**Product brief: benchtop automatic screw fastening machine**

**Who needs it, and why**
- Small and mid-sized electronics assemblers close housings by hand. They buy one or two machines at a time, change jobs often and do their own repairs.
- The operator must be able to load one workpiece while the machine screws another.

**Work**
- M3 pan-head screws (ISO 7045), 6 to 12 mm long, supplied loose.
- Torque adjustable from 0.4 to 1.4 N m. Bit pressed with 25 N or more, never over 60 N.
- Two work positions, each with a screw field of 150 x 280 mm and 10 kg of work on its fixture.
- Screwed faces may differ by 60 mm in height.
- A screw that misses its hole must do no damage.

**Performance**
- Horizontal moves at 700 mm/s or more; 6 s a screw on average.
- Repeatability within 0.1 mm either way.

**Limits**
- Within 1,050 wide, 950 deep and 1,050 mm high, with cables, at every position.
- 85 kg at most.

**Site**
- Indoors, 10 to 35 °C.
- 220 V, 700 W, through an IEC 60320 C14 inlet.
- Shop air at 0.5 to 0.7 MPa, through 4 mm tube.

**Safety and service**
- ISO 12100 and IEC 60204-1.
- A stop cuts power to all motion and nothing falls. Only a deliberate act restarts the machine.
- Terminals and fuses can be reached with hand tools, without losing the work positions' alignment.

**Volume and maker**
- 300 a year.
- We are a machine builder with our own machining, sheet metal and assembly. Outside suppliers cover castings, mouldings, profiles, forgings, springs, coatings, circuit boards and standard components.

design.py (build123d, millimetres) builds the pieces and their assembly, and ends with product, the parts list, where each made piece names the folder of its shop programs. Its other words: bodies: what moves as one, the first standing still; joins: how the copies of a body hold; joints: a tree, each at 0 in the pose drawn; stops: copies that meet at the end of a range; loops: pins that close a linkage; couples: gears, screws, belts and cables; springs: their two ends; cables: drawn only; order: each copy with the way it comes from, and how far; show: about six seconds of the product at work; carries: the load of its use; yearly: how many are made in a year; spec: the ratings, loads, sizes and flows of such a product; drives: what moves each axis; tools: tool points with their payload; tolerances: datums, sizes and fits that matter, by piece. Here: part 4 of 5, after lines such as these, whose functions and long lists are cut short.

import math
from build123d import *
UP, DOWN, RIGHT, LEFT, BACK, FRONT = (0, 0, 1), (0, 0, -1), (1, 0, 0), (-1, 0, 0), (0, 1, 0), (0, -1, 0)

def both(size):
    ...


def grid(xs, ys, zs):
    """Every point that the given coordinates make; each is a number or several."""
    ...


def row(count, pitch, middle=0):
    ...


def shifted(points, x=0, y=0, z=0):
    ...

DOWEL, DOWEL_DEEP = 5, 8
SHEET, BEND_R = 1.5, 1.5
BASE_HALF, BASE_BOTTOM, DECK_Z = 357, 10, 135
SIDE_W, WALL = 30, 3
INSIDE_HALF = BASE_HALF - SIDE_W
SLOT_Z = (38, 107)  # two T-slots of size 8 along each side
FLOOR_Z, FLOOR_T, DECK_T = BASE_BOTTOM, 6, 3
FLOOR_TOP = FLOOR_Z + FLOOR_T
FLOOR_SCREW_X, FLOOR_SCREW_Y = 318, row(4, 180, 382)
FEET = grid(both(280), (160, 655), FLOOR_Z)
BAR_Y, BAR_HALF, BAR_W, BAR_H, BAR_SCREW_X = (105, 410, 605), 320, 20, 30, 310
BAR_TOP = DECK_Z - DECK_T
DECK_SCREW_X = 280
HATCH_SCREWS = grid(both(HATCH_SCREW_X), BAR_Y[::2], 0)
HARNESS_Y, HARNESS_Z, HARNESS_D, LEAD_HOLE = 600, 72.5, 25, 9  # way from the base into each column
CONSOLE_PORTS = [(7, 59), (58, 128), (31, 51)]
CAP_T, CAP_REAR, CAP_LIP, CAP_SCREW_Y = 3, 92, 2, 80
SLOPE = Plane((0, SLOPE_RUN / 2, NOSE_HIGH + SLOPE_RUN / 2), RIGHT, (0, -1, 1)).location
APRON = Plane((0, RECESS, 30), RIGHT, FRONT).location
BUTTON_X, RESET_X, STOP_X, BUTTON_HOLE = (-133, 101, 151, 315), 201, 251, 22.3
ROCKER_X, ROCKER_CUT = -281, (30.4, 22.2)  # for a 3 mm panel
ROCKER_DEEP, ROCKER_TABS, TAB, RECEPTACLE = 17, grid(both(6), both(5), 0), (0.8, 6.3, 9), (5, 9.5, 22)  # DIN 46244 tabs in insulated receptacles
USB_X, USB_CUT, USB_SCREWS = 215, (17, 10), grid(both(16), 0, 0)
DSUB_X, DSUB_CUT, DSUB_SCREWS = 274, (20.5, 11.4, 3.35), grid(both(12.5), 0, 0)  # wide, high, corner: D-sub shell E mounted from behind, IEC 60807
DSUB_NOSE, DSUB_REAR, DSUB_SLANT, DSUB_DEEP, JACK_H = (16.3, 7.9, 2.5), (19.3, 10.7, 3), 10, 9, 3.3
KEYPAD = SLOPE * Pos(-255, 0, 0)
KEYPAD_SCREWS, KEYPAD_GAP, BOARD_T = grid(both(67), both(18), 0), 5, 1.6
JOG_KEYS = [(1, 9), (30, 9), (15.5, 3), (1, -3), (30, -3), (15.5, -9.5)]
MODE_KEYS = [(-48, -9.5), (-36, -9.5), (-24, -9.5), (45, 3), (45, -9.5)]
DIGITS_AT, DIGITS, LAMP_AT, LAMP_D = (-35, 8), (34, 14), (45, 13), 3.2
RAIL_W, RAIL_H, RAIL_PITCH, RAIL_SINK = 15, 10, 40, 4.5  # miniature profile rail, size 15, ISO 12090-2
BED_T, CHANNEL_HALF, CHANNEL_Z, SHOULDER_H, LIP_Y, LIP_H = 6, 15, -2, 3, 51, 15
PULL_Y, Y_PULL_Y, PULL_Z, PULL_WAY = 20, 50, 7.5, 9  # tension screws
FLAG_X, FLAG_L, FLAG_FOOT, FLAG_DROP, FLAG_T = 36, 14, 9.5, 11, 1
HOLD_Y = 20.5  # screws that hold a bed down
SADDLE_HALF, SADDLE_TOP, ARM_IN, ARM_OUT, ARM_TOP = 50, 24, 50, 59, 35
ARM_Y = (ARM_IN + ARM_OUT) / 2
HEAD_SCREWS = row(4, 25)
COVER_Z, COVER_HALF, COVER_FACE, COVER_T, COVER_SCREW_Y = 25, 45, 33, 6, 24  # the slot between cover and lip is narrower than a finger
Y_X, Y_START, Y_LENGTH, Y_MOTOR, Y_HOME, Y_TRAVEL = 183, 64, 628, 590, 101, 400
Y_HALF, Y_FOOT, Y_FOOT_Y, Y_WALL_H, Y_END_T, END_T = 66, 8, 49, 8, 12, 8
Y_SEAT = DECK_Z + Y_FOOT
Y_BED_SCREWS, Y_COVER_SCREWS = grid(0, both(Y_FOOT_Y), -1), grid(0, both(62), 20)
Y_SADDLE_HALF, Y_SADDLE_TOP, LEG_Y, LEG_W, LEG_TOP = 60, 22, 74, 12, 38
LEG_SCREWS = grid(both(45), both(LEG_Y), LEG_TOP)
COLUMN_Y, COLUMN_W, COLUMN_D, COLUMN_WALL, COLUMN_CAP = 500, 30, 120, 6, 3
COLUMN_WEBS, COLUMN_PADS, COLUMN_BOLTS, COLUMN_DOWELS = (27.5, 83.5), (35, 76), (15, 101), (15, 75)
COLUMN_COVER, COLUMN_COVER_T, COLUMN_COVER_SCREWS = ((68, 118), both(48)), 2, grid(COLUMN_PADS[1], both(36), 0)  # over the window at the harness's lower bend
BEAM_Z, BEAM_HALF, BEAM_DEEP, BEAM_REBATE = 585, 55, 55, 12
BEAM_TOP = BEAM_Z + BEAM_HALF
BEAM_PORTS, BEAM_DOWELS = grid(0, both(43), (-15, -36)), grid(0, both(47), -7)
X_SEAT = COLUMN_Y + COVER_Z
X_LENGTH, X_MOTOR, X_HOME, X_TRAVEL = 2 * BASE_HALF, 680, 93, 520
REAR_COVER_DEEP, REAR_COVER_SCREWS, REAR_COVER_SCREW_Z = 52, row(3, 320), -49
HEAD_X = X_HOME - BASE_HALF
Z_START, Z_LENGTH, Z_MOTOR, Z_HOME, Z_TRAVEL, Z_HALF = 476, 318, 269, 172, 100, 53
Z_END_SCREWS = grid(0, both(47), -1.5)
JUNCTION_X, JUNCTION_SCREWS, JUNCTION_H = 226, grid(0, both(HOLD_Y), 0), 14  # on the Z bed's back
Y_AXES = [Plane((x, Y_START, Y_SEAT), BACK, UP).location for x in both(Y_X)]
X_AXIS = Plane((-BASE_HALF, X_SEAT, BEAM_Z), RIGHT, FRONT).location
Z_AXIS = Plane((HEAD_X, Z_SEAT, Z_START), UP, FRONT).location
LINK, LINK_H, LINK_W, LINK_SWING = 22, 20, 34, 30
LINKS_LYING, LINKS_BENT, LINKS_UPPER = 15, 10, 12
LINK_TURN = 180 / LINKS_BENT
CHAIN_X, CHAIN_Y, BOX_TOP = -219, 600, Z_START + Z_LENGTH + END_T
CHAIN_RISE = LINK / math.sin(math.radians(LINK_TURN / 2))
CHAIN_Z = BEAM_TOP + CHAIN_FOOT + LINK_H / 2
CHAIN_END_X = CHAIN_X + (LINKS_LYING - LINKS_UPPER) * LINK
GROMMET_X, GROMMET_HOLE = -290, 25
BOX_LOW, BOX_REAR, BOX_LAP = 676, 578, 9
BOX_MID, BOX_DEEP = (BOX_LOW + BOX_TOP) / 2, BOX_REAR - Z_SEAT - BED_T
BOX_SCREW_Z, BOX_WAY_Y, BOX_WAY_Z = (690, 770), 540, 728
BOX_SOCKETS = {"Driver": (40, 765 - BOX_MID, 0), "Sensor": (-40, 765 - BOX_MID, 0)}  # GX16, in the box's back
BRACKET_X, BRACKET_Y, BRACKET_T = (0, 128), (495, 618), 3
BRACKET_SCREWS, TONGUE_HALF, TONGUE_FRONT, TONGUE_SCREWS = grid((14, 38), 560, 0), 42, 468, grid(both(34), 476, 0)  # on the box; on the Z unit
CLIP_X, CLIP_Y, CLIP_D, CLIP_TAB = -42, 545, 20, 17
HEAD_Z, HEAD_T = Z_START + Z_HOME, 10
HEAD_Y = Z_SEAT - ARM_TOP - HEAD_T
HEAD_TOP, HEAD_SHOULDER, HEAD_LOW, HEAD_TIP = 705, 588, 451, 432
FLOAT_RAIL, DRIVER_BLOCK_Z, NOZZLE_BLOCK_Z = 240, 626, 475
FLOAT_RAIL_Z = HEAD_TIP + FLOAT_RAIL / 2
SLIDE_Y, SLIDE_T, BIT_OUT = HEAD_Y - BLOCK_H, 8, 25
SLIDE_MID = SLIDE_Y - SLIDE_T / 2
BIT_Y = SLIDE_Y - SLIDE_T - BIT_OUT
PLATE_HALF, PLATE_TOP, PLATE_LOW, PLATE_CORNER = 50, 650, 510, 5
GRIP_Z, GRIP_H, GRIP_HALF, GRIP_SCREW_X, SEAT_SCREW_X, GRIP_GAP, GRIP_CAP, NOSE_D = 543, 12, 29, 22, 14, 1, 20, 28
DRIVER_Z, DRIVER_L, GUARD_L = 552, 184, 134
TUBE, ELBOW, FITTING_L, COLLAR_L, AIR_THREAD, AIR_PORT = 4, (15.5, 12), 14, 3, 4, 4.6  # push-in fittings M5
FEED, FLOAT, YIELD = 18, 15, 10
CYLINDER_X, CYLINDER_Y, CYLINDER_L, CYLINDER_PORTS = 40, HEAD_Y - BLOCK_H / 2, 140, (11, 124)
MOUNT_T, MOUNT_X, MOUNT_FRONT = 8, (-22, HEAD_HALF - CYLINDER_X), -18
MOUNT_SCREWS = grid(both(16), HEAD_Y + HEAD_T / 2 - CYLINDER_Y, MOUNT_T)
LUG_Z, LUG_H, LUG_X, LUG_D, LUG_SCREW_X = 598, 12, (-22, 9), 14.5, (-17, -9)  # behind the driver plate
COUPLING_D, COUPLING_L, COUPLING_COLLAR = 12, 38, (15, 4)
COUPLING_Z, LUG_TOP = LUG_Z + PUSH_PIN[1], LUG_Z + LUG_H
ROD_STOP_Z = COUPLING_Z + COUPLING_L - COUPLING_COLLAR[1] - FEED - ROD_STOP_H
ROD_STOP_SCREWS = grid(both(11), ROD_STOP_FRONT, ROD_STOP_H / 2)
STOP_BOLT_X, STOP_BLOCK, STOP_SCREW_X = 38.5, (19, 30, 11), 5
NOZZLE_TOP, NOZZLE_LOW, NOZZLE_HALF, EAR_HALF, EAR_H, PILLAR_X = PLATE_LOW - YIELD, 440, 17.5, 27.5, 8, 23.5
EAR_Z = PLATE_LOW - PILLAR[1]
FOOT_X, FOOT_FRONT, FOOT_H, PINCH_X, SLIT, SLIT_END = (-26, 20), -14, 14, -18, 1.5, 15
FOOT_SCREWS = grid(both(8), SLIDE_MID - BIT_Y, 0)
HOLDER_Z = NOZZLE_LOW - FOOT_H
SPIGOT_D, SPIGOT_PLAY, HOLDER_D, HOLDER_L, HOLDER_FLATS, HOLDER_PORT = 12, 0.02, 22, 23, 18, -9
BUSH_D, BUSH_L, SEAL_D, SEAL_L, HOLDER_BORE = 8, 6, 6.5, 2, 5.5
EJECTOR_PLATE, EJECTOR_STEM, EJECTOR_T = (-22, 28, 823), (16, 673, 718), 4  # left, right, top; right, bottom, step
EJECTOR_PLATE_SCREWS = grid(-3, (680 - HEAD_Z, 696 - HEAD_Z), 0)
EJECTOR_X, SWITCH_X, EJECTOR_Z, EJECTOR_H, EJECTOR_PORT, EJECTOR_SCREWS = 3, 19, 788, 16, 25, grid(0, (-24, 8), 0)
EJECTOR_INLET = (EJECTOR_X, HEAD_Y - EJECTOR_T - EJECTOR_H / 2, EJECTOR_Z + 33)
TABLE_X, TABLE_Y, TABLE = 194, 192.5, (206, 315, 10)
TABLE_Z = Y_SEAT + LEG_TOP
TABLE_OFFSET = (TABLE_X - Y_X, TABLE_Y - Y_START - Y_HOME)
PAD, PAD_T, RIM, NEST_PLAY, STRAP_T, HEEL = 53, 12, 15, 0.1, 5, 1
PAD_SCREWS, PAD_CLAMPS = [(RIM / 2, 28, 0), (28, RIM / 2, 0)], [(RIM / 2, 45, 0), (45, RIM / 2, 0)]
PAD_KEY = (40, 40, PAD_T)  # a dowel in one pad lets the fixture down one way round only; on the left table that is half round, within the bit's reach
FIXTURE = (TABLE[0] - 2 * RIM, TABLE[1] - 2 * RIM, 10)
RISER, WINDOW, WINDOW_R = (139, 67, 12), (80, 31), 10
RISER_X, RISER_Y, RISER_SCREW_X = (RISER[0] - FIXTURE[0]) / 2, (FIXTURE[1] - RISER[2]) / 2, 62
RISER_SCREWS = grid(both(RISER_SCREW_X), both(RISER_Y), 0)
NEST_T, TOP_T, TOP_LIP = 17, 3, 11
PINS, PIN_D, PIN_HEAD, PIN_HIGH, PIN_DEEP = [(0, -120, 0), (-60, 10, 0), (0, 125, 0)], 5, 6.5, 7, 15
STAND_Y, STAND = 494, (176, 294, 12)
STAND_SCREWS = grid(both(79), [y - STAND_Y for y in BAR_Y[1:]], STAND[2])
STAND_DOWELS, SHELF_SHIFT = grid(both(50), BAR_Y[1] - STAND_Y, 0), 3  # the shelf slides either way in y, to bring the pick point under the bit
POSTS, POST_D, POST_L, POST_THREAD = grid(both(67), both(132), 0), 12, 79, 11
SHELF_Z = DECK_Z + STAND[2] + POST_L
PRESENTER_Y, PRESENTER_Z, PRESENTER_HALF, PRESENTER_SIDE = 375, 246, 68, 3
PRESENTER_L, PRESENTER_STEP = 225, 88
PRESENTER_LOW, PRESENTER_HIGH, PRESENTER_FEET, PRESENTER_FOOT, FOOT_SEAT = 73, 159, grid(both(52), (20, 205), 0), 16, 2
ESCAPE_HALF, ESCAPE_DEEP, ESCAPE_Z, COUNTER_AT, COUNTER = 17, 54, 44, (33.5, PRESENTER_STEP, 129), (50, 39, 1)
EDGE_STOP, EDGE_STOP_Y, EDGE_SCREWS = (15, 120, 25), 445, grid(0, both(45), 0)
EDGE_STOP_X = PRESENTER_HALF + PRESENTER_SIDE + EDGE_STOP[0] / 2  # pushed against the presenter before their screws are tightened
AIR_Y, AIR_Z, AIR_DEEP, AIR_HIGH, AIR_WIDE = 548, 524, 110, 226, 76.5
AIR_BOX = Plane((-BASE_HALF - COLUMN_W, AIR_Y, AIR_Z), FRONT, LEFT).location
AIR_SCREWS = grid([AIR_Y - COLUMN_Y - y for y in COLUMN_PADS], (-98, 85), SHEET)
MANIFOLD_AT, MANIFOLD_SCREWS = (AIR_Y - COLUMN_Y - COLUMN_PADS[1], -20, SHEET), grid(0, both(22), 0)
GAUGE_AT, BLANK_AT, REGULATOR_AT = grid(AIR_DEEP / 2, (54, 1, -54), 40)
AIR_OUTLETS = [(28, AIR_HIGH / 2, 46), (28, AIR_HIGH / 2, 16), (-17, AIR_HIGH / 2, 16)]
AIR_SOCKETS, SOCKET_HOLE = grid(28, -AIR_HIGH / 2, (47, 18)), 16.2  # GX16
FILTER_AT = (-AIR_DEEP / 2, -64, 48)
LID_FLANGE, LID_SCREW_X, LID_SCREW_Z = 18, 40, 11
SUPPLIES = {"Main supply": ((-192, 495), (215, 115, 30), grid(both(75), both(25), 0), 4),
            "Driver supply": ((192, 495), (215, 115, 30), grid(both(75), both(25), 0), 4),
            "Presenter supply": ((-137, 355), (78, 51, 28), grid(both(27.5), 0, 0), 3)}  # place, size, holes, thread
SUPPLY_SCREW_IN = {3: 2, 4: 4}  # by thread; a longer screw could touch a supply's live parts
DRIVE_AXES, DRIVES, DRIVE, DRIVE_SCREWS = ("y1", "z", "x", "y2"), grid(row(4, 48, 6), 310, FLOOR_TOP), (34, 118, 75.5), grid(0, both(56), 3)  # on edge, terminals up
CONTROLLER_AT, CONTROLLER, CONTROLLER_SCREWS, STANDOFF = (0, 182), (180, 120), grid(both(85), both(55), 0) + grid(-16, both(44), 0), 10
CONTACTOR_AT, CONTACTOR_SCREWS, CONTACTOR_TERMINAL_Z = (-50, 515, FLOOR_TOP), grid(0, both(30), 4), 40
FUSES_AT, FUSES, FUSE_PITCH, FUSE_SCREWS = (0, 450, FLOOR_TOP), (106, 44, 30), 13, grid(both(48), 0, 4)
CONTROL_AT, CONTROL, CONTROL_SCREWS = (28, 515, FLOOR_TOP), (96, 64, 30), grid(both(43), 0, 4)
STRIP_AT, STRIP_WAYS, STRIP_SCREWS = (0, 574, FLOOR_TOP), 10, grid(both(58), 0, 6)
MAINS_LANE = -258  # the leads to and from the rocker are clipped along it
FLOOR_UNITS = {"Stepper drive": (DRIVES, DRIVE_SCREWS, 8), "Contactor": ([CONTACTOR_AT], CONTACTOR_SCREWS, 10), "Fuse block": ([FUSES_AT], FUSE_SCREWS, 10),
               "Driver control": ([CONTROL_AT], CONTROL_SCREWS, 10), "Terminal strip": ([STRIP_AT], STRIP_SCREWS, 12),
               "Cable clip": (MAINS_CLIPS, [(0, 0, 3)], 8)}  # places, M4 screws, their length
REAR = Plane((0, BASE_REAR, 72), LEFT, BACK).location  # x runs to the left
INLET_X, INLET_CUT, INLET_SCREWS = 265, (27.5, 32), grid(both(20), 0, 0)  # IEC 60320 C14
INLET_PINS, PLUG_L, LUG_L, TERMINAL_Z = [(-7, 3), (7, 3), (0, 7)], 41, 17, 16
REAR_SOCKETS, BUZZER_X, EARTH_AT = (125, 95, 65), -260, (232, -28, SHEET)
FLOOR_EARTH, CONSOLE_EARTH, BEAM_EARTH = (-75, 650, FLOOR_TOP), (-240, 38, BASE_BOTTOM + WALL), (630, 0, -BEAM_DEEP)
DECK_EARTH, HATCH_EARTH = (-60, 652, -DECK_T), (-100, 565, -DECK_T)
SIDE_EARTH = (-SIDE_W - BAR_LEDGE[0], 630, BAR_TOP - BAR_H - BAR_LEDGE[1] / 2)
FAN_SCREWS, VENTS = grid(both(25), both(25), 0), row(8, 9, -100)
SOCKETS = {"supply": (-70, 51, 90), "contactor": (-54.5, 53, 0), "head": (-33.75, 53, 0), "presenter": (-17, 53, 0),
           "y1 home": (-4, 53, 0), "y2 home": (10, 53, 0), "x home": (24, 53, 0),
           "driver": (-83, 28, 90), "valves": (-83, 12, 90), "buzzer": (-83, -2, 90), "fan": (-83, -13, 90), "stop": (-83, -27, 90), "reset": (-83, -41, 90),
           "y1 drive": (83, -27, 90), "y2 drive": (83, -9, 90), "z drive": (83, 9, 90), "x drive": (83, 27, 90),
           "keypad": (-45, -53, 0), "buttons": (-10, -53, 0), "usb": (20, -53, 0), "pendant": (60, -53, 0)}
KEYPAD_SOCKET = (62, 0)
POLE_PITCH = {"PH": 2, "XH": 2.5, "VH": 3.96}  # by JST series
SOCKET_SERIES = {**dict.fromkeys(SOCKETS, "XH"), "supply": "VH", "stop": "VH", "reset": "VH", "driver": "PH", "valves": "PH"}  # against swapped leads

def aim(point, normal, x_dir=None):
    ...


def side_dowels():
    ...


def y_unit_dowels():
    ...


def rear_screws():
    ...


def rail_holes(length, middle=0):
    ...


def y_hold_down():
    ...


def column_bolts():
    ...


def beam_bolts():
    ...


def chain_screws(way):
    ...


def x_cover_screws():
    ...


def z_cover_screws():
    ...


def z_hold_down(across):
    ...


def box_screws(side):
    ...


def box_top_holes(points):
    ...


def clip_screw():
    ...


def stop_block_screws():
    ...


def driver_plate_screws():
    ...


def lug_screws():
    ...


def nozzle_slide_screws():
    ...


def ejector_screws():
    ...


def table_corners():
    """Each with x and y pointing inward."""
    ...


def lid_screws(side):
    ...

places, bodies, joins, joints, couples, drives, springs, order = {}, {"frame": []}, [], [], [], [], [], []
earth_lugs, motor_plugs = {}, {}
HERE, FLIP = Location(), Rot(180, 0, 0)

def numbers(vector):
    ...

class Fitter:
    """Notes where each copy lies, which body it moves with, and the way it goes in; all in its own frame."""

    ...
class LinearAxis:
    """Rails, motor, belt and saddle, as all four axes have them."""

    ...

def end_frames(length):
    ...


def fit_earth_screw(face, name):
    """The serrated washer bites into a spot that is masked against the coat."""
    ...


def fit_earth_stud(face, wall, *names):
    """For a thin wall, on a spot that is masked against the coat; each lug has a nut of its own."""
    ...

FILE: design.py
def build_base(base):
    base.put("Floor")
    fit_earth_screw(base.at(aim(FLOOR_EARTH, UP, LEFT)), "Floor")
    base.facing("Foot", FEET, DOWN, 40)
    base.facing("Nut M8", shifted(FEET, z=FLOOR_T), UP)
    for name, (at, _, holes, m) in SUPPLIES.items():
        base.put(name, UP, [Location((*at, FLOOR_TOP), (0, 0, 180 if at[0] > 0 else 0))])
        base.screws("Button", m, FLOOR_T + SUPPLY_SCREW_IN[m], shifted(holes, *at, FLOOR_Z), DOWN)
    for name, (units, holes, length) in FLOOR_UNITS.items():
        base.put(name, UP, units)
        base.screws("Button", 4, length, [p for at in units for p in shifted(holes, *at)])
    board = base.at(Pos(*CONTROLLER_AT, FLOOR_TOP + STANDOFF))
    board.put("Standoff", UP, shifted(CONTROLLER_SCREWS, z=-STANDOFF))
    board.put("Controller board")
    board.screws("Button", 3, 6, shifted(CONTROLLER_SCREWS, z=BOARD_T))
    for side, name in ((-1, "Left side"), (1, "Right side")):
        base.put(name, UP, [(side * BASE_HALF, 0, 0)])
        fit_earth_screw(base.at(aim((side * (BASE_HALF + SIDE_EARTH[0]), *SIDE_EARTH[1:]), (-side, 0, 0), (0, side, 0))), name)
        base.pin_pair(shifted(side_dowels(), side * (BASE_HALF - DOWEL_DEEP)), (side, 0, 0), f"{name}-1")
        for m, y, way in [(8, COLUMN_Y + y, BACK) for y in COLUMN_BOLTS] + [(5, CAP_SCREW_Y, FRONT)]:
            base.put(f"Slot nut M{m}", way, [aim(p, (side, 0, 0)) for p in grid(side * (BASE_HALF - WALL), y, SLOT_Z)], 220)
    base.screws("Button", 5, 12, grid(both(FLOOR_SCREW_X), FLOOR_SCREW_Y, FLOOR_Z), DOWN)
    base.put("Cross bar", UP, grid(0, BAR_Y, BAR_TOP))
    base.screws("Cap", 5, 35, grid(both(BAR_SCREW_X), BAR_Y, BAR_TOP - 5))
    for x, y, _ in y_unit_dowels() + shifted(STAND_DOWELS, 0, STAND_Y):
        base.put("Long dowel", UP, [(x, y, BAR_TOP - DOWEL_DEEP)], join=(f"Cross bar-{BAR_Y.index(y) + 1}", "press"))
    fit_lid(base, "Deck", DECK_EARTH, UP, grid(both(DECK_SCREW_X), BAR_Y[1:], 0))
    base.facing("Lead bush", grid(both(Y_X), Y_START + Y_HOME - FLAG_X, DECK_Z), UP)


def fit_lid(base, name, earth, way, screws):
    """The deck or its hatch, with its earth stud."""
    lid = base.aside(Pos(0, 0, DECK_Z))
    lid.put(name)
    fit_earth_stud(lid.at(aim(earth, DOWN, BACK)), DECK_T, name)
    base.mount(lid, name.lower(), way)
    base.screws("Countersunk", 3, 10, shifted(screws, z=DECK_Z))


def build_y_unit(deck, name):
    axis, bed = LinearAxis(name, Y_LENGTH, Y_MOTOR, Y_HOME, Y_TRAVEL, Y_PULL_Y), deck.aside()
    bed.put("Y bed")
    axis.equip(bed)
    for end in end_frames(Y_LENGTH):
        bed.at(end).put("Y end plate", LEFT)
        bed.at(end).screws("Cap", 4, 16, shifted(Y_BED_SCREWS, 4 - Y_END_T), LEFT)
    deck.mount(bed, f"{name} bed", UP, 160)
    deck.screws("Button", 5, 20, y_hold_down())
    axis.fit_blocks(deck)
    slide = axis.complete(deck, Y_END_T, Y_SADDLE_TOP)
    deck.put("Y cover")
    for end in end_frames(Y_LENGTH):
        deck.at(end).screws("Cap", 3, 16, shifted(Y_COVER_SCREWS, 3 - Y_END_T), LEFT)
    slide.pin_pair(grid(0, both(LEG_Y), LEG_TOP - DOWEL_DEEP), UP, f"Y saddle-{name[1]}")


def build_table(table, side):
    table.put("Table")
    table.screws("Cap", 5, 16, [(y - side * TABLE_OFFSET[0], x - TABLE_OFFSET[1], TABLE[2] - 5) for x, y, _ in LEG_SCREWS])
    corners, key = table_corners(), 0 if side > 0 else 2
    pad = table.put("Corner pad", UP, corners[key:] + corners[:key])
    table.put("Dowel", UP, [corners[key] * Pos(PAD_KEY) * Pos(0, 0, -DOWEL_DEEP)], join=(pad, "press"))
    table.put("Corner stop", UP, [corner * Pos(0, 0, PAD_T) for corner in corners])
    table.screws("Cap", 4, 25, [(corner * Pos(x, y, PAD_T + FIXTURE[2] - HEEL - 4)).position for corner in corners for x, y, _ in PAD_SCREWS])

    fixture = table.aside(Location((0, 0, TABLE[2] + PAD_T), (0, 0, 90 * key)))
    fixture.put("Fixture base")
    fixture.put("Riser", UP, [aim((RISER_X, y + RISER[2] / 2, FIXTURE[2] + RISER[1] / 2), FRONT) for y in both(RISER_Y)])
    fixture.screws("Cap", 4, 16, shifted(RISER_SCREWS, RISER_X, 0, 4), DOWN)
    top = fixture.at(Pos(RISER_X, 0, FIXTURE[2] + RISER[1] + NEST_T))
    nest = top.put("Fixture block", UP, [(0, 0, -NEST_T)])
    top.put("Fixture top")
    top.screws("Countersunk", 3, 30, shifted(RISER_SCREWS, z=TOP_T))
    top.put("Locating pin", UP, shifted(PINS, z=TOP_T), join=(nest, "press"))
    table.mount(fixture, f"{table.body} fixture")

    first, second = (corners[1], corners[2]) if side > 0 else (corners[3], corners[0])
    clamps = [spot * Pos(0, 0, PAD_T + FIXTURE[2]) for spot in (first * Location(PAD_CLAMPS[1], (0, 0, 90)), second * Pos(PAD_CLAMPS[0]))]
    table.put("Fixture clamp", UP, clamps)
    table.screws("Cap", 4, 12, [(spot * Pos(0, 0, STRAP_T)).position for spot in clamps])


def build_stand(deck):
    stand = deck.aside(Pos(0, STAND_Y, DECK_Z))
    stand.put("Stand base")
    stand.put("Post", UP, shifted(POSTS, z=STAND[2]))
    stand.screws("Cap", 5, 16, shifted(POSTS, z=5), DOWN)
    deck.mount(stand, "stand")
    deck.screws("Cap", 5, 20, shifted(STAND_SCREWS, 0, STAND_Y, DECK_Z - 5), sunk=5)
    shelf = deck.put("Shelf", UP, [(0, STAND_Y, SHELF_Z)])
    deck.screws("Cap", 5, 16, shifted(POSTS, 0, STAND_Y, SHELF_Z + STAND[2] - 5))
    edges = grid(both(EDGE_STOP_X), EDGE_STOP_Y, SHELF_Z + STAND[2])
    deck.put("Edge stop", UP, edges)
    deck.screws("Cap", 4, 35, [p for x, y, z in edges for p in shifted(EDGE_SCREWS, x, y, z + EDGE_STOP[2])])

    unit = deck.at(Pos(0, PRESENTER_Y, PRESENTER_Z))
    counter = unit.at(aim(COUNTER_AT, FRONT))
    parts = [unit.copy(name) for name in ("Presenter chassis", "Presenter housing", "Escapement", "Presenter works", "Presenter guide")]
    parts += [unit.copy("Presenter side", p) for p in grid(both(PRESENTER_HALF + PRESENTER_SIDE / 2), 0, 0)]
    parts += [unit.copy("Presenter eye", p) for p in grid(both(29), BIT_Y - PRESENTER_Y, PRESENTER_LOW)]
    parts += [counter.copy("Counter"), counter.copy("Counter display", (0, 8, COUNTER[2]))] + [counter.copy("Counter key", p) for p in grid((-15, -2, 16), -11, COUNTER[2])]
    unit.step(parts + [counter.copy("Counter lamp", (7, -11, COUNTER[2]))], UP)
    joins.append([parts[0], shelf, "rests"])


def build_gantry(base):
    """The left column and the beam go onto the base's dowels as one; the right column closes the frame."""
    axis, half = LinearAxis("x", X_LENGTH, X_MOTOR, X_HOME, X_TRAVEL), base.aside()
    beam = half.at(X_AXIS)
    profile = beam.put("Beam")
    for x, normal in ((DOWEL_DEEP, LEFT), (X_LENGTH - DOWEL_DEEP, RIGHT)):
        beam.pin_pair(shifted(BEAM_DOWELS, x), normal, profile)
    fit_earth_stud(beam.at(aim(BEAM_EARTH, DOWN)), WALL, "Beam")
    beam.facing("Lead bush", [(X_HOME - FLAG_X, 0, -BEAM_DEEP)], DOWN)
    axis.equip(beam)
    axis.fit_blocks(beam)
    for side, name, frame in ((-1, "Left column", half), (1, "Right column", base)):
        column, outward = frame.at(Pos(side * BASE_HALF, COLUMN_Y, 0)), (side, 0, 0)
        post = column.aside()
        post.put(name)
        post.facing("Column grommet", [(0, HARNESS_Y - COLUMN_Y, BEAM_Z)], (-side, 0, 0))
        column.mount(post, name.lower(), outward)
        column.screws("Cap", 8, 20, [(side * x, y, z) for x, y, z in beam_bolts()], outward)
        if frame is half:
            base.mount(half, "beam and left column", [(-20, 0, 0), (0, 0, 420)])
        base.screws("Cap", 8, 16, [(side * (BASE_HALF + x), COLUMN_Y + y, z) for x, y, z in column_bolts()], outward)
        base.facing("Cable bush", [(side * INSIDE_HALF, HARNESS_Y, HARNESS_Z)], (-side, 0, 0), 42)
    beam = base.at(X_AXIS)
    slide = axis.complete(beam, COLUMN_WALL)
    slide.pin_pair(grid(0, both(ARM_Y), ARM_TOP - DOWEL_DEEP), UP, "X saddle-1")
    beam.put("X cover", UP, [(0, 0, COVER_Z)])
    beam.screws("Button", 3, 10, shifted(x_cover_screws(), z=COVER_Z))


def close_gantry(base):
    """After the harness is drawn in: until then each column is open at both of its bends."""
    for side in (-1, 1):
        column = base.at(Pos(side * BASE_HALF, COLUMN_Y, 0))
        face = column.at(aim((side * COLUMN_W, 0, HARNESS_Z), (side, 0, 0)))
        face.put("Column cover")
        face.screws("Button", 4, 8, shifted(COLUMN_COVER_SCREWS, z=COLUMN_COVER_T))
        column.put("Column cap", UP, [(side * COLUMN_W / 2, 0, BEAM_TOP - COLUMN_CAP)])
        column.screws("Countersunk", 4, 12, grid(side * COLUMN_W / 2, COLUMN_WEBS, BEAM_TOP))
    rear = base.aside(aim((0, COLUMN_Y + COLUMN_D, BEAM_Z), FRONT))
    cover, deep = rear.put("Beam rear cover"), COLUMN_Y + COLUMN_D - CHAIN_Y
    rear.facing("Clinch nut M3", [(CHAIN_X + x, BEAM_HALF - SHEET, deep + y) for x, y, _ in chain_screws(-1)], FRONT, join=(cover, "press"))
    rear.facing("Grommet", [(GROMMET_X, BEAM_HALF, deep)], BACK)
    base.mount(rear, "beam rear cover", BACK)
    for side in (1, -1):
        base.screws("Button", 3, 8, grid(REAR_COVER_SCREWS, X_SEAT - REAR_COVER_SCREW_Z, BEAM_Z + side * BEAM_HALF), (0, 0, side))


def build_z_unit(carriage):
    axis, seat = LinearAxis("z", Z_LENGTH, Z_MOTOR, Z_HOME, -Z_TRAVEL), carriage.at(Z_AXIS)
    bed = seat.aside()
    bed.put("Z bed")
    axis.equip(bed)
    junction = bed.at(Pos(JUNCTION_X, 0, -BED_T) * FLIP)
    junction.put("Junction block")
    junction.screws("Button", 3, 8, shifted(JUNCTION_SCREWS, z=3))
    for end in end_frames(Z_LENGTH):
        bed.at(end).put("Z end plate", LEFT)
        bed.at(end).screws("Cap", 4, 12, shifted(Z_END_SCREWS, 4 - END_T), LEFT)
    seat.mount(bed, "z bed", UP, 600)
    seat.screws("Button", 5, 16, z_hold_down(both(HOLD_Y)))
    axis.fit_blocks(seat)
    slide = axis.complete(seat, END_T)
    slide.pin_pair(grid(0, both(ARM_Y), ARM_TOP - DOWEL_DEEP), UP, "Z saddle-1")
    seat.put("Z cover", UP, [(0, 0, COVER_Z)])
    seat.screws("Button", 3, 12, shifted(z_cover_screws(), z=COVER_Z))

    box = carriage.aside(aim((HEAD_X, BOX_REAR, BOX_MID), FRONT))
    shell = box.put("Motor box")
    box.facing("Clinch nut M4", shifted(box_top_holes(BRACKET_SCREWS + clip_screw()), y=-SHEET), FRONT, join=(shell, "press"))
    box.facing("Grommet", [(Z_HALF + SHEET, BOX_WAY_Z - BOX_MID, BOX_REAR - BOX_WAY_Y)], RIGHT)
    for name, at in BOX_SOCKETS.items():
        fit_round_connector(box.at(aim(at, DOWN)), name, DOWN)
    carriage.mount(box, "motor box", BACK, 220)
    for side in (1, -1):
        seat.screws("Button", 3, 8, shifted(box_screws(side), y=side * SHEET), (0, side, 0))


def chain_headings(x=0):
    """The angle of each link, with the carriage about x from home: the pins lie on two straights and a half circle."""
    count = LINKS_LYING + LINKS_BENT + LINKS_UPPER
    pins = [math.radians(LINK_TURN * min(max(k - LINKS_LYING - x / (2 * LINK), 0), LINKS_BENT)) for k in range(count + 1)]
    headings = []
    for a, b in zip(pins, pins[1:]):
        slope = math.degrees(math.asin(min(1, CHAIN_RISE / 2 * (math.cos(a) - math.cos(b)) / LINK)))
        headings.append(slope if a + b < math.pi else 180 - slope)
    return headings


def chain_reach(x):
    return sum(LINK * math.cos(math.radians(heading)) for heading in chain_headings(x))


def chain_turns(x=0):
    headings = chain_headings(x)
    return {f"link {k + 1}": headings[k] - headings[k - 1] for k in range(LINKS_LYING, len(headings))}


def build_chain(base, carriage):
    """Gives a fitter at each link, for the cables."""
    anchor = base.at(Pos(CHAIN_X, CHAIN_Y, CHAIN_Z))
    links = [anchor.at(Pos(k * LINK, 0, 0)) for k in range(LINKS_LYING)]
    for name, turn in chain_turns().items():
        pin = links[-1].joint(name, "hinge", (LINK, 0, 0), FRONT, range=numbers((-turn, LINK_SWING - turn)), limp=True)
        links.append(pin.at(Location((LINK, 0, 0), (0, -turn, 0))))
    end = links[-1].at(Pos(LINK, 0, 0), "x")
    copies = [anchor.copy("Chain fixed end"), *[link.copy("Chain link") for link in links], end.copy("Chain moving end")]
    base.steps.extend({"put": [copy], "in_place": "opened"} for copy in copies)
    joins.extend([b, a, "linked"] for a, b in zip(copies, copies[1:LINKS_LYING + 1]))
    anchor.screws("Button", 3, 6, chain_screws(-1))
    top = carriage.at(Pos(HEAD_X, 0, BOX_TOP))
    top.put("Chain bracket")
    top.screws("Button", 4, 8, shifted(BRACKET_SCREWS, z=BRACKET_T))
    top.screws("Button", 4, 10, shifted(TONGUE_SCREWS, z=BRACKET_T))
    end.screws("Button", 3, 6, chain_screws(1))
    top.put("Cable clip", UP, clip_screw())
    top.screws("Button", 4, 8, shifted(clip_screw(), z=3))
    return links


def fit_elbow(fitter, point, normal, toward, name="Elbow"):
    elbow = fitter.at(aim(point, normal, toward))
    elbow.step([elbow.copy(name), elbow.copy(f"{name} collar", aim((ELBOW[0], 0, ELBOW[1]), RIGHT))], UP)

def build_head(ram):
    head = ram.aside(Pos(HEAD_X, 0, 0))
    seat = aim((0, HEAD_Y + HEAD_T, HEAD_Z), FRONT)
    back = head.at(seat)
    back.put("Head plate")
    guide = head.at(aim((0, HEAD_Y, 0), FRONT, UP))
    guide.put("Head rail", UP, [(FLOAT_RAIL_Z, 0, 0)])
    guide.screws("Cap", 3, 12, grid(rail_holes(FLOAT_RAIL, FLOAT_RAIL_Z), 0, RAIL_H - RAIL_SINK))
    stops = grid(both(STOP_BOLT_X), SLIDE_MID, HEAD_LOW)
    head.put("Stop block", FRONT, stops)
    back.screws("Cap", 4, 20, stop_block_screws(), DOWN)
    head.put("Stop bolt", UP, shifted(stops, z=PLATE_LOW - FEED - HEAD_LOW))
    head.facing("Thin nut M8", shifted(stops, z=STOP_BLOCK[2]), UP, 40)

    rod = head.joint("feed", "slide", (CYLINDER_X, CYLINDER_Y, HEAD_TOP), DOWN, range=[0, FEED])
    driver = rod.joint("float", "slide", (CYLINDER_X, CYLINDER_Y, LUG_TOP), UP, range=[0, FLOAT])
    nozzle = driver.joint("nozzle", "slide", (PILLAR_X, SLIDE_MID, EAR_Z), UP, range=[0, YIELD])
    guide.at(body="nozzle").put("Nozzle guide block", LEFT, [(NOZZLE_BLOCK_Z, 0, 0)], 80)
    guide.at(body="float").put("Driver block", RIGHT, [(DRIVER_BLOCK_Z, 0, 0)], 120)

    slides, plate_seat, slide_seat = driver.aside(), aim((0, SLIDE_Y, PLATE_TOP), FRONT), aim((0, SLIDE_Y, NOZZLE_BLOCK_Z), FRONT)
    slides.at(plate_seat).put("Driver plate")
    slides.put("Push lug", BACK, [(CYLINDER_X, CYLINDER_Y, LUG_Z)])
    slides.at(plate_seat).screws("Cap", 3, 16, shifted(lug_screws(), z=3 - LUG_D), DOWN)
    slides.put("Driver seat", FRONT, [(0, BIT_Y, GRIP_Z)])
    slides.screws("Cap", 4, 16, grid(both(SEAT_SCREW_X), SLIDE_Y, GRIP_Z), BACK)
    slides.put("Nozzle spring", DOWN, grid(both(PILLAR_X), SLIDE_MID, EAR_Z + EAR_H))
    slides.at(slide_seat, "nozzle").put("Nozzle slide", FRONT)
    slides.facing("Pillar", grid(both(PILLAR_X), SLIDE_MID, EAR_Z), DOWN, 80)
    head.mount(slides, "driver slides", FRONT)
    driver.at(plate_seat).screws("Cap", 3, 8, shifted(driver_plate_screws(), z=-3))
    nozzle.at(slide_seat).screws("Cap", 3, 8, shifted(nozzle_slide_screws(), z=-3))
    for k, x in enumerate(both(PILLAR_X), 1):
        springs.append({"copy": f"Nozzle spring-{k}", "from": ["float", head.point(x, SLIDE_MID, PLATE_LOW)], "to": ["nozzle", head.point(x, SLIDE_MID, EAR_Z + EAR_H)]})

    line, shoulder = Pos(CYLINDER_X, CYLINDER_Y, 0), HEAD_TOP + MOUNT_T
    head.at(line).put("Rod stop", FRONT, [(0, 0, ROD_STOP_Z)])
    head.at(line).screws("Button", 4, 25, shifted(ROD_STOP_SCREWS, z=ROD_STOP_Z), FRONT)
    air = head.aside(line)
    piston = air.at(body="feed")
    air.put("Cylinder bracket", UP, [(0, 0, HEAD_TOP)])
    cylinder = [air.copy("Cylinder", (0, 0, shoulder)), piston.copy("Piston rod", (0, 0, shoulder))]
    air.step(cylinder, UP)
    air.put("Cylinder nut", DOWN, [(0, 0, HEAD_TOP)])
    piston.put("Thin nut M5", DOWN, [(0, 0, COUPLING_Z + COUPLING_L)])
    piston.put("Coupling", DOWN, [(0, 0, COUPLING_Z)])
    spring = piston.put("Push spring", DOWN, [(0, 0, LUG_TOP)])
    springs.append({"copy": spring, "from": ["feed", air.point(z=COUPLING_Z)], "to": ["float", air.point(z=LUG_TOP)]})
    for z in CYLINDER_PORTS:
        fit_elbow(air, (0, -9, shoulder + z), FRONT, UP, "Throttle")
    head.mount(air, "feed cylinder", UP, 110)
    head.at(line).screws("Cap", 4, 12, shifted(MOUNT_SCREWS, z=HEAD_TOP - 4))
    rod.at(line).facing("Push pin", [(0, 0, LUG_Z)], DOWN, 72)
    drives.append({"joint": "feed", "by": cylinder, "rated": 50, "peak": 90, "speed": 200})
    ram.mount(head, "head", FRONT, 460)

    head = ram.at(Pos(HEAD_X, 0, 0))
    back = head.at(seat)
    back.screws("Cap", 5, 16, grid(both(ARM_Y), HEAD_SCREWS, HEAD_T - 5))
    panel = back.at(Pos(0, 0, HEAD_T))
    panel.put("Ejector plate")
    panel.screws("Button", 4, 12, shifted(EJECTOR_PLATE_SCREWS, z=EJECTOR_T))
    for name, x in (("Ejector", EJECTOR_X), ("Vacuum sensor", SWITCH_X)):
        unit = panel.at(Pos(x, EJECTOR_Z - HEAD_Z, EJECTOR_T))
        unit.step([unit.copy(name), unit.copy(f"{name} collar", (0, EJECTOR_PORT, EJECTOR_H + 8))], UP)
    panel.screws("Cap", 3, 20, shifted(ejector_screws(), z=EJECTOR_H))
    inlet = head.at(Pos(EJECTOR_INLET))
    inlet.step([inlet.copy("Fitting"), inlet.copy("Fitting collar", (0, 0, FITTING_L))], UP)

    tool = head.at(Pos(0, BIT_Y, 0), "float")
    case = tool.at(Pos(0, 0, DRIVER_Z))
    parts = [case.copy(f"Driver {part}") for part in ("motor", "nose", "case", "lever")] + [case.copy("Cord guard", (0, 0, DRIVER_L))]
    spindle = case.joint("bit", "hinge", (0, 0, 0), DOWN).copy("Driver spindle")
    tool.step(parts + [spindle], FRONT)
    joins.append([tool.put("Driver cap", FRONT, [(0, 0, GRIP_Z)]), parts[1], "clamp"])
    tool.screws("Cap", 4, 25, grid(both(GRIP_SCREW_X), 4 - GRIP_CAP, GRIP_Z), FRONT)
    drives.append({"joint": "bit", "by": [parts[0], spindle], "rated": 0.3, "peak": 1.6, "speed": 6000})

    foot = tool.aside(Pos(0, 0, HOLDER_Z), "nozzle")
    holder = foot.put("Nozzle holder")
    foot.put("Bit seal", UP, [(0, 0, FOOT_H - BUSH_L - SEAL_L / 2)])
    foot.put("Bit bush", UP, [(0, 0, FOOT_H - BUSH_L)], join=(holder, "press"))
    foot.put("Nozzle", DOWN, [(0, 0, -HOLDER_L)])
    for side in (1, -1):
        fit_elbow(foot, (side * HOLDER_FLATS / 2, 0, HOLDER_PORT), (side, 0, 0), FRONT)
    foot.put("Nozzle block", join=(holder, "clamp"))
    foot.screws("Cap", 4, 20, [(PINCH_X, FOOT_FRONT + 4, FOOT_H / 2)], FRONT)
    tool.mount(foot, "nozzle", DOWN, 70)
    tool.at(body="nozzle").screws("Cap", 4, 25, shifted(FOOT_SCREWS, z=HOLDER_Z), DOWN)


def build_air_box(column):
    box = column.aside()
    shell = box.put("Air box")
    box.at(aim(GAUGE_AT, RIGHT, DOWN)).through_panel([("Gauge",), ("Gauge dial", (0, 0, 2)), ("Gauge hand", Location((0, 0, 2.6), (0, 0, 90))), ("Gauge glass", (0, 0, 5))], "Gauge ring", SHEET)
    regulator = box.at(aim(REGULATOR_AT, RIGHT, DOWN))
    regulator.step([regulator.copy("Regulator"), regulator.copy("Regulator knob")], [(0, 0, -40), (-100, 0, 0)])
    box.facing("Regulator nut", [REGULATOR_AT], RIGHT, 50)
    box.facing("Blanking plug", [BLANK_AT], RIGHT, join=(shell, "snap"))
    for at in AIR_OUTLETS:
        box.at(aim(at, BACK)).through_panel([("Bulkhead",), ("Bulkhead collar", (0, 0, 6))], "Bulkhead nut", SHEET, 22)
    for at in reversed(AIR_SOCKETS):
        fit_round_connector(box.at(aim(at, FRONT)))
    box.at(aim(FILTER_AT, LEFT, UP)).through_panel([("Air filter",)], "Air filter nut", SHEET, 22)
    column.mount(box, "air box")
    column.screws("Button", 4, 8, AIR_SCREWS)
    column.put("Valve block", UP, [MANIFOLD_AT], 100)
    column.at(Pos(MANIFOLD_AT)).screws("Cap", 4, 25, shifted(MANIFOLD_SCREWS, z=16))
    lid = column.aside(Pos(0, 0, AIR_WIDE + SHEET) * FLIP)
    cover = lid.put("Air box lid")
    for side in (1, -1):
        lid.facing("Clinch nut M3", grid(both(LID_SCREW_X), side * (AIR_HIGH / 2 - 2 * SHEET), LID_SCREW_Z), (0, -side, 0), join=(cover, "press"))
    column.mount(lid, "air box lid")
    for side in (1, -1):
        column.screws("Button", 3, 6, lid_screws(side), (0, side, 0))


def fit_round_connector(hole, name="Solenoid", way=None):
    hole.put(f"{name} socket", way or [(0, 0, -13), (0, 80, 0)])
    hole.put(f"{name} socket nut")
    hole.put(f"{name} plug")


def build_console(base):
    console = base.aside()
    shell = console.put("Console")
    fit_earth_stud(console.at(aim(CONSOLE_EARTH, UP, FRONT)), WALL, "Console")
    keypad = console.at(KEYPAD)
    keypad.put("Keypad face", join=(shell, "glue"))
    keypad.screws("Button", 3, 16, KEYPAD_SCREWS)
    keypad.facing("Spacer", shifted(KEYPAD_SCREWS, z=-WALL), DOWN)
    keys = keypad.aside(Pos(0, 0, -WALL - KEYPAD_GAP))
    board = keys.put("Keypad board", UP, [(0, 0, -BOARD_T)])
    for name, spots in (("Jog key", JOG_KEYS), ("Mode key", MODE_KEYS), ("Digits", [DIGITS_AT])):
        keys.put(name, UP, spots, join=(board, "solder"))
    keypad.mount(keys, "keypad", [(0, 0, -14), (0, 60, -60)])
    keypad.facing("Lock nut M3", shifted(KEYPAD_SCREWS, z=-WALL - KEYPAD_GAP - BOARD_T), DOWN)
    for x in (*BUTTON_X, RESET_X):
        console.at(SLOPE * Pos(x, 0, 0)).through_panel([("Push button",)], "Push button nut", WALL)
    console.at(SLOPE * Pos(STOP_X, 0, 0)).through_panel([("Stop switch",), ("Stop head",)], "Stop nut", WALL)
    apron = console.at(APRON)
    rocker = [apron.copy(name, (ROCKER_X, 0, 0)) for name in ("Rocker frame", "Rocker")]
    apron.step(rocker, UP)
    joins.append([rocker[0], shell, "snap"])
    apron.facing("Receptacle", shifted(ROCKER_TABS, ROCKER_X, 0, -ROCKER_DEEP), DOWN, join=(rocker[0], "press"))
    apron.put("USB socket", DOWN, [(USB_X, 0, 0)])
    apron.screws("Button", 3, 8, shifted(USB_SCREWS, USB_X))
    apron.put("Pendant socket", DOWN, [(DSUB_X, 0, -WALL)])
    apron.put("Jack screw", UP, shifted(DSUB_SCREWS, DSUB_X))
    base.mount(console, "console", FRONT)
    for side in (1, -1):
        face = side * (BASE_HALF + CAP_T)
        base.put("Console cap", (side, 0, 0), [aim((min(face, side * BASE_HALF), 0, 0), RIGHT)])
        base.screws("Button", 4, 12, [(face, y, z) for y, z in CONSOLE_PORTS], (side, 0, 0))
        base.screws("Button", 5, 12, grid(face, CAP_SCREW_Y, SLOT_Z), (side, 0, 0))


def build_rear_panel(rear):
    panel = rear.aside()
    sheet = panel.put("Rear panel")
    outside = panel.at(Pos(0, 0, SHEET))
    panel.facing("Clinch nut M3", shifted(INLET_SCREWS, INLET_X), DOWN, join=(sheet, "press"))
    outside.put("Mains inlet", UP, [(INLET_X, 0, 0)])
    outside.screws("Countersunk", 3, 8, shifted(INLET_SCREWS, INLET_X, 0, 3))
    fit_earth_stud(panel.at(aim((*EARTH_AT[:2], 0), DOWN, LEFT)), SHEET, "Inlet", "Rear panel")
    for x, name in zip(REAR_SOCKETS, ("Solenoid", "Solenoid", "Presenter")):
        fit_round_connector(outside.at(Pos(x, 0, 0)), name)
    outside.at(Pos(BUZZER_X, 0, 0)).through_panel([("Buzzer",)], "Buzzer nut", SHEET)
    panel.put("Fan", DOWN, [FLIP])
    outside.screws("Button", 4, 25, FAN_SCREWS)
    panel.facing("Lock nut M4", shifted(FAN_SCREWS, z=-15), DOWN)
    rear.mount(panel, "rear panel")
    rear.screws("Button", 4, 12, rear_screws())


machine = Fitter(order)
build_base(machine)
build_console(machine)
for name, place in zip(("y1", "y2"), Y_AXES):
    build_y_unit(machine.at(place), name)
build_gantry(machine)
close_gantry(machine)
build_z_unit(machine.at(body="x"))
chain = build_chain(machine, machine.at(body="x"))
build_head(machine.at(body="z"))
build_air_box(machine.at(AIR_BOX))
for name, side in (("y1", -1), ("y2", 1)):
    build_table(machine.at(Pos(side * TABLE_X, TABLE_Y, TABLE_Z), name), side)
build_rear_panel(machine.at(REAR))
fit_lid(machine, "Deck hatch", HATCH_EARTH, [(0, 0, 14), (0, 660, 0)], HATCH_SCREWS)  # once every lead is on its terminal
build_stand(machine)


# ================================================================ cables and tubes
cables = []
SHEATH, SIGNAL, HOSE = "black rubber", "grey plastic", "#e8ecec plastic"
LIVE, NEUTRAL, EARTH, PLUS, MINUS = "brown plastic", "blue plastic", "green plastic", "red plastic", "black plastic"


def run(d, *corners, on=machine):
    """Straight runs with round bends."""
    corners, through = [Vector(on.point(*c)) for c in corners], []
    for k, (a, b) in enumerate(zip(corners, corners[1:])):
        way, bends = (b - a).normalized(), (k > 0, k < len(corners) - 2)
        room = min(3.5 * d, (b - a).length / max(1, sum(bends)))
        start, end = a + way * room * bends[0], b - way * room * bends[1]
        through += [[on.body, numbers(p), numbers(way)] for p in ([start, end] if (end - start).length > 0.5 else [end if bends[0] else start])]
    return through


def hanging(*points):
    """A free curve; each point is (body, x, y, z), and the first and last only guide it."""
    return [[body, list(at), numbers((Vector(after[1:]) - Vector(before[1:])).normalized())] for before, (body, *at), after in zip(points, points[1:], points[2:])]


def between(start, points, end):
    return start + hanging((start[-1][0], *start[-1][1]), *points, (end[0][0], *end[0][1])) + end


def cable(d, finish, through):
    cables.append({"d": d, "finish": finish, "through": through})


def wire(d, finish, *corners, on=machine):
    cable(d, finish, run(d, *corners, on=on))


def rise(terminal, level, *plan):
    """Up from a terminal, then level through points in plan."""
    return [terminal] + [(x, y, level) for x, y in (terminal[:2], *plan)]


def hop(d, finish, start, end, level, *plan):
    wire(d, finish, *rise(start, level, *plan, end[:2]), end)


def board_socket(name, pole=0):
    x, y, turn = SOCKETS[name]
    return CONTROLLER_AT[0] + x + (0 if turn else pole), CONTROLLER_AT[1] + y + (pole if turn else 0), FLOOR_TOP + STANDOFF + BOARD_T


def socket_poles(name, count):
    return row(count, POLE_PITCH[SOCKET_SERIES[name]])


def supply_terminal(name, y):
    at, size, *_ = SUPPLIES[f"{name} supply"]
    return at[0] - math.copysign(size[0] / 2 - 7, at[0]), at[1] + y, FLOOR_TOP + TERMINAL_Z


def drive_terminal(axis, use):
    x, y, z = DRIVES[DRIVE_AXES.index(axis)]
    return x, y + {"signal": -35, "motor": 10, "power": 38}[use], z + DRIVE[2]


def between_drives(k):
    """In plan, from the rear to the front."""
    x = (DRIVES[k][0] + DRIVES[k + 1][0]) / 2
    return [(x, BAR_Y[1]), (x, DRIVES[k][1] - DRIVE[1] / 2)]


def strip_terminal(way, side):
    """Like ways are bridged: two live, two neutral, six earths."""
    return STRIP_AT[0] + row(STRIP_WAYS, 10)[way], STRIP_AT[1] + 6 * side, FLOOR_TOP + TERMINAL_Z


def fuse_terminal(way, side):
    """In at the rear, out at the front: the controller, the four drives (bridged), the screwdriver. Side 0 is the 0 V bar."""
    x = row(6, FUSE_PITCH)[way] if side else math.copysign(FUSES[0] / 2 - 13, way - 2.5)
    return FUSES_AT[0] + x, FUSES_AT[1] + (FUSES[1] / 2 - 5) * side, FLOOR_TOP + TERMINAL_Z


def control_terminal(x, side):
    return CONTROL_AT[0] + x, CONTROL_AT[1] + (CONTROL[1] / 2 - 6) * side, FLOOR_TOP + TERMINAL_Z


def contactor_terminal(pole, side):
    """Drives, screwdriver, presenter, holding contact, coil; the mirror contact has its terminals on top."""
    return CONTACTOR_AT[0] + row(5, 9)[pole], CONTACTOR_AT[1] + 19 * side, FLOOR_TOP + CONTACTOR_TERMINAL_Z


def from_rear(x, y, deep, lead):
    """Forward from a terminal behind the rear panel."""
    rear = machine.at(REAR)
    return [rear.point(x, y, SHEET - deep), rear.point(x, y, SHEET - deep - lead)]


def down_to(corners, terminal, *plan):
    return corners + rise(terminal, corners[-1][2], *reversed(plan))[::-1]


def along_clips(u, v, level):
    """From above the main supply down through the clips, to the front."""
    x, z = MAINS_LANE + u, FLOOR_TOP + CLIP_D / 2 + 1.5 + v
    return [(x, 430, level), (x, 400, z), (x, 130, z)]


def wire_mains():
    apron = machine.at(APRON * Pos(ROCKER_X, 0, -ROCKER_DEEP - TAB[2]))
    for finish, (x, y), side, way in ((LIVE, INLET_PINS[0], 1, 0), (NEUTRAL, INLET_PINS[1], -1, 2)):
        upper, lower = ([apron.point(a, b, -33), apron.point(a, b, 0)] for a, b, _ in reversed(ROCKER_TABS) if a * side > 0)
        lead, end = from_rear(INLET_X + x, y, 32, 16), strip_terminal(way, 1)
        wire(2.5, finish, *lead, (lead[0][0], 625, 52), *along_clips(3 * side, 3, 52), *upper)
        back = [*reversed(lower), *reversed(along_clips(6 * side, -3, 56))]
        wire(2.5, finish, *down_to(back, end, (back[-1][0], 592 - 2 * side), (end[0], 592 - 2 * side)))
    hop(5, SHEATH, strip_terminal(1, -1), supply_terminal("Main", 45), 62, (-80, 560))
    hop(5, SHEATH, strip_terminal(3, -1), supply_terminal("Driver", 45), 68)
    hop(5, SHEATH, strip_terminal(0, -1), supply_terminal("Presenter", 15), 78, (-105, 566))


def wire_earth():
    lug, lead = earth_lugs["Inlet"].point(), from_rear(INLET_X + INLET_PINS[2][0], INLET_PINS[2][1], 32, 12)
    wire(2.5, EARTH, *down_to(lead, lug, (lug[0], lead[1][1])))
    # The hatch's lead has a loop, for the hatch to draw out until its stud is at hand
    for name, way, side, level, lane in (("Rear panel", 4, 1, 56, 619), ("Left side", 5, 1, 52, 608), ("Floor", 6, 1, 60, None), ("Deck", 7, 1, 64, None),
                                         ("Right side", 8, 1, 52, 608), ("Console", 4, -1, 51, 557), ("Deck hatch", 7, -1, 98, 470)):
        start, (x, y, z), end = earth_lugs[name].point(), earth_lugs[name].point(y=10), strip_terminal(way, side)
        plan = [(x, lane), (end[0], lane)] if lane else []
        wire(2.5, EARTH, *down_to([start, *[(x, y, z)] * (z == start[2]), (x, y, level)], end, *plan))
    beam, start, y = earth_lugs["Beam"], strip_terminal(9, 1), HARNESS_Y + 5
    wire(2.5, EARTH, *rise(start, HARNESS_Z + 4, (start[0], y)), *up_column(1, 5, -4), (BASE_HALF - 3.5, y, BEAM_Z - 4), (BASE_HALF - 3.5, y, BEAM_Z - 42),
         (beam.point()[0], y, BEAM_Z - 42), beam.point(y=25), beam.point())


def wire_power():
    hop(3, PLUS, supply_terminal("Main", -5), contactor_terminal(0, 1), 84)
    hop(3, PLUS, contactor_terminal(0, -1), fuse_terminal(1, 1), 68)
    hop(3, PLUS, supply_terminal("Main", -25), fuse_terminal(0, 1), 56)
    hop(3, MINUS, supply_terminal("Main", -45), fuse_terminal(0, 0), 52)
    hop(4, SHEATH, fuse_terminal(0, -1), board_socket("supply"), 56, *between_drives(0))
    hop(5, SIGNAL, contactor_terminal(4, -1), board_socket("contactor"), 92, *between_drives(0))
    hop(3, PLUS, supply_terminal("Driver", 20), contactor_terminal(1, 1), 80)
    hop(3, PLUS, contactor_terminal(1, -1), fuse_terminal(5, 1), 76)
    hop(3, MINUS, supply_terminal("Driver", -45), fuse_terminal(5, 0), 52)
    hop(4, SHEATH, fuse_terminal(5, -1), control_terminal(25, -1), 62)
    hop(3, SIGNAL, control_terminal(-15, -1), board_socket("driver"), 54, *between_drives(1))
    for k, axis in enumerate(DRIVE_AXES):
        x, y, z = drive_terminal(axis, "power")
        wire(4, SHEATH, *rise(fuse_terminal(k + 1, -1), 66, (x, 394)), (x, 378, z + 18), (x, y, z + 18), (x, y, z))
        hop(4, SIGNAL, board_socket(f"{axis} drive"), drive_terminal(axis, "signal"), 108 + 5 * k, (x, 250))


def from_drive(axis, lane, level):
    """Up from a drive's motor terminals, sideways under the deck, and down to pass under the cross bars."""
    start, k = drive_terminal(axis, "motor"), DRIVE_AXES.index(axis) % 3
    return [*rise(start, 112 + 7 * k, (lane, start[1] - 8 * k)), (lane, 385, level)]


def wire_y_units():
    for axis, x in zip(("y1", "y2"), both(Y_X)):
        plug, y = motor_plugs[axis].point(), Y_START + Y_HOME - FLAG_X
        wire(6, SHEATH, *from_drive(axis, x, plug[2]), plug)
        wire(3, SIGNAL, *rise(board_socket(f"{axis} home"), 94, (x, y)), (x, y, Y_SEAT + CHANNEL_Z))


def wire_panels():
    slope, apron = machine.at(SLOPE), machine.at(APRON)
    pins = [("buttons", 1.5, pin, 5) for pin in row(4, 2.5, -1.25)] + [("reset", 2, *socket_poles("reset", 2))]
    for x, (name, d, *pair), step in zip((*BUTTON_X, RESET_X), pins, row(5, 2.5)):
        for finish, side, pin in zip((PLUS, MINUS), (1, -1), pair):
            tab = x + 4 * side
            wire(d, finish, *down_to([slope.point(tab, 0, -36), slope.point(tab, 0, -50 - step)], board_socket(name, pin), (tab, 90 + 2 * step + side)))
    plus, armed, coil, minus = socket_poles("stop", 4)
    for (x, y, _), finish, pin in zip(grid(both(5), both(4), 0), (PLUS, MINUS, PLUS, MINUS), (plus, coil, armed, minus)):
        wire(2, finish, *down_to([slope.point(STOP_X + x, y, -47), slope.point(STOP_X + x, y, -66)], board_socket("stop", pin), (STOP_X + x, 110 + pin), (-70, 110 + pin)))
    for finish, side in ((PLUS, 1), (MINUS, -1)):
        lead = from_rear(BUZZER_X + 4 * side, 0, 36, 12)
        wire(1.5, finish, *down_to([*lead, (lead[0][0], 630, 94 + side)], board_socket("buzzer", 1.25 * side), *between_drives(2)))
        wire(1.5, finish, *down_to(from_rear(28.5, 12 + side, 15, 60), board_socket("fan", 1.25 * side), *between_drives(1)))
    keypad = machine.at(KEYPAD * Pos(*KEYPAD_SOCKET, -WALL - KEYPAD_GAP - BOARD_T))
    wire(4.5, SIGNAL, *down_to([keypad.point(), keypad.point(z=-66)], board_socket("keypad"), (keypad.point()[0], 100)))
    for name, x, deep, level in (("usb", USB_X, 26, 28), ("pendant", DSUB_X, WALL + DSUB_DEEP, 22)):
        wire(4, SIGNAL, *down_to([apron.point(x, 0, -deep), apron.point(x, 0, -45), apron.point(x - 20, level, -75)], board_socket(name)))
    for x, name, pole, lane in zip(REAR_SOCKETS, ("valves", "valves", "presenter"), (*socket_poles("valves", 5)[1::2], 0), (-126, -120, -114)):
        wire(3, SIGNAL, *down_to(from_rear(x, 0, 14, 16) + [(-x, 640, 82)], board_socket(name, pole), (lane, 590), (lane, 245)))
    wire(2, MINUS, *down_to(from_rear(REAR_SOCKETS[2] + 4, 0, 14, 30), supply_terminal("Presenter", -2), (-79, 600), (-79, 400), (-93, 365)))
    wire(2, PLUS, *down_to(from_rear(REAR_SOCKETS[2] - 4, 0, 14, 30), contactor_terminal(2, 1), (-66, 590), (-66, 556)))
    hop(2, PLUS, contactor_terminal(2, -1), supply_terminal("Presenter", -10), 72, (-50, 480), (-73, 400), (-86, 362))
    plug = from_rear(REAR_SOCKETS[2], 0, -PLUG_L, -25)
    wire(4, SHEATH, *plug, (-50, 680, PRESENTER_Z + 16), (-50, PRESENTER_Y + PRESENTER_L, PRESENTER_Z + 16))


def up_column(side, u, v):
    """From the base into the room behind the beam; u and v are the cable's place in its bundle."""
    x, y = side * (BASE_HALF + 20 + v), HARNESS_Y + u
    return [(x, y, HARNESS_Z - v), (x, y, BEAM_Z + v)]


def to_beam(corners, u, v):
    """On from the last corner, up the left column."""
    return [*corners, (corners[-1][0], HARNESS_Y + u, HARNESS_Z - v), *up_column(-1, u, v)]


def to_chain(d, corners, u, v):
    y, x = HARNESS_Y + u, GROMMET_X - v
    return run(d, *to_beam(corners, u, v), (x, y, BEAM_Z + v), (x, y, CHAIN_Z + v), (CHAIN_X, y, CHAIN_Z + v))


def in_chain(u, v):
    return [[link.body, link.point(LINK / 2, u, v), link.way(RIGHT)] for link in chain[LINKS_LYING - 1::2]]


def to_clip(u, v):
    """Forward from behind the motor box through the clip on its top."""
    x, z = HEAD_X + CLIP_X - 0.6 * u, BOX_TOP + CLIP_D / 2 + 2 - v
    return [(x, CHAIN_Y + u, z), (x, CLIP_Y - 8, z)]


def over_box(d, u, v):
    """From the chain's end to the clip."""
    (_, y, z), level = to_clip(u, v)[0], CHAIN_Z + CHAIN_RISE - v
    return run(d, (CHAIN_END_X - 26, y, level), (HEAD_X + 50, y, level), (HEAD_X + 5, y, z), *to_clip(u, v), on=machine.at(body="x"))


def box_socket(name, out):
    """A point on the axis of a socket in the motor box, so far outside its back."""
    x, z, _ = BOX_SOCKETS[name]
    return HEAD_X + x, BOX_REAR + out, BOX_MID + z
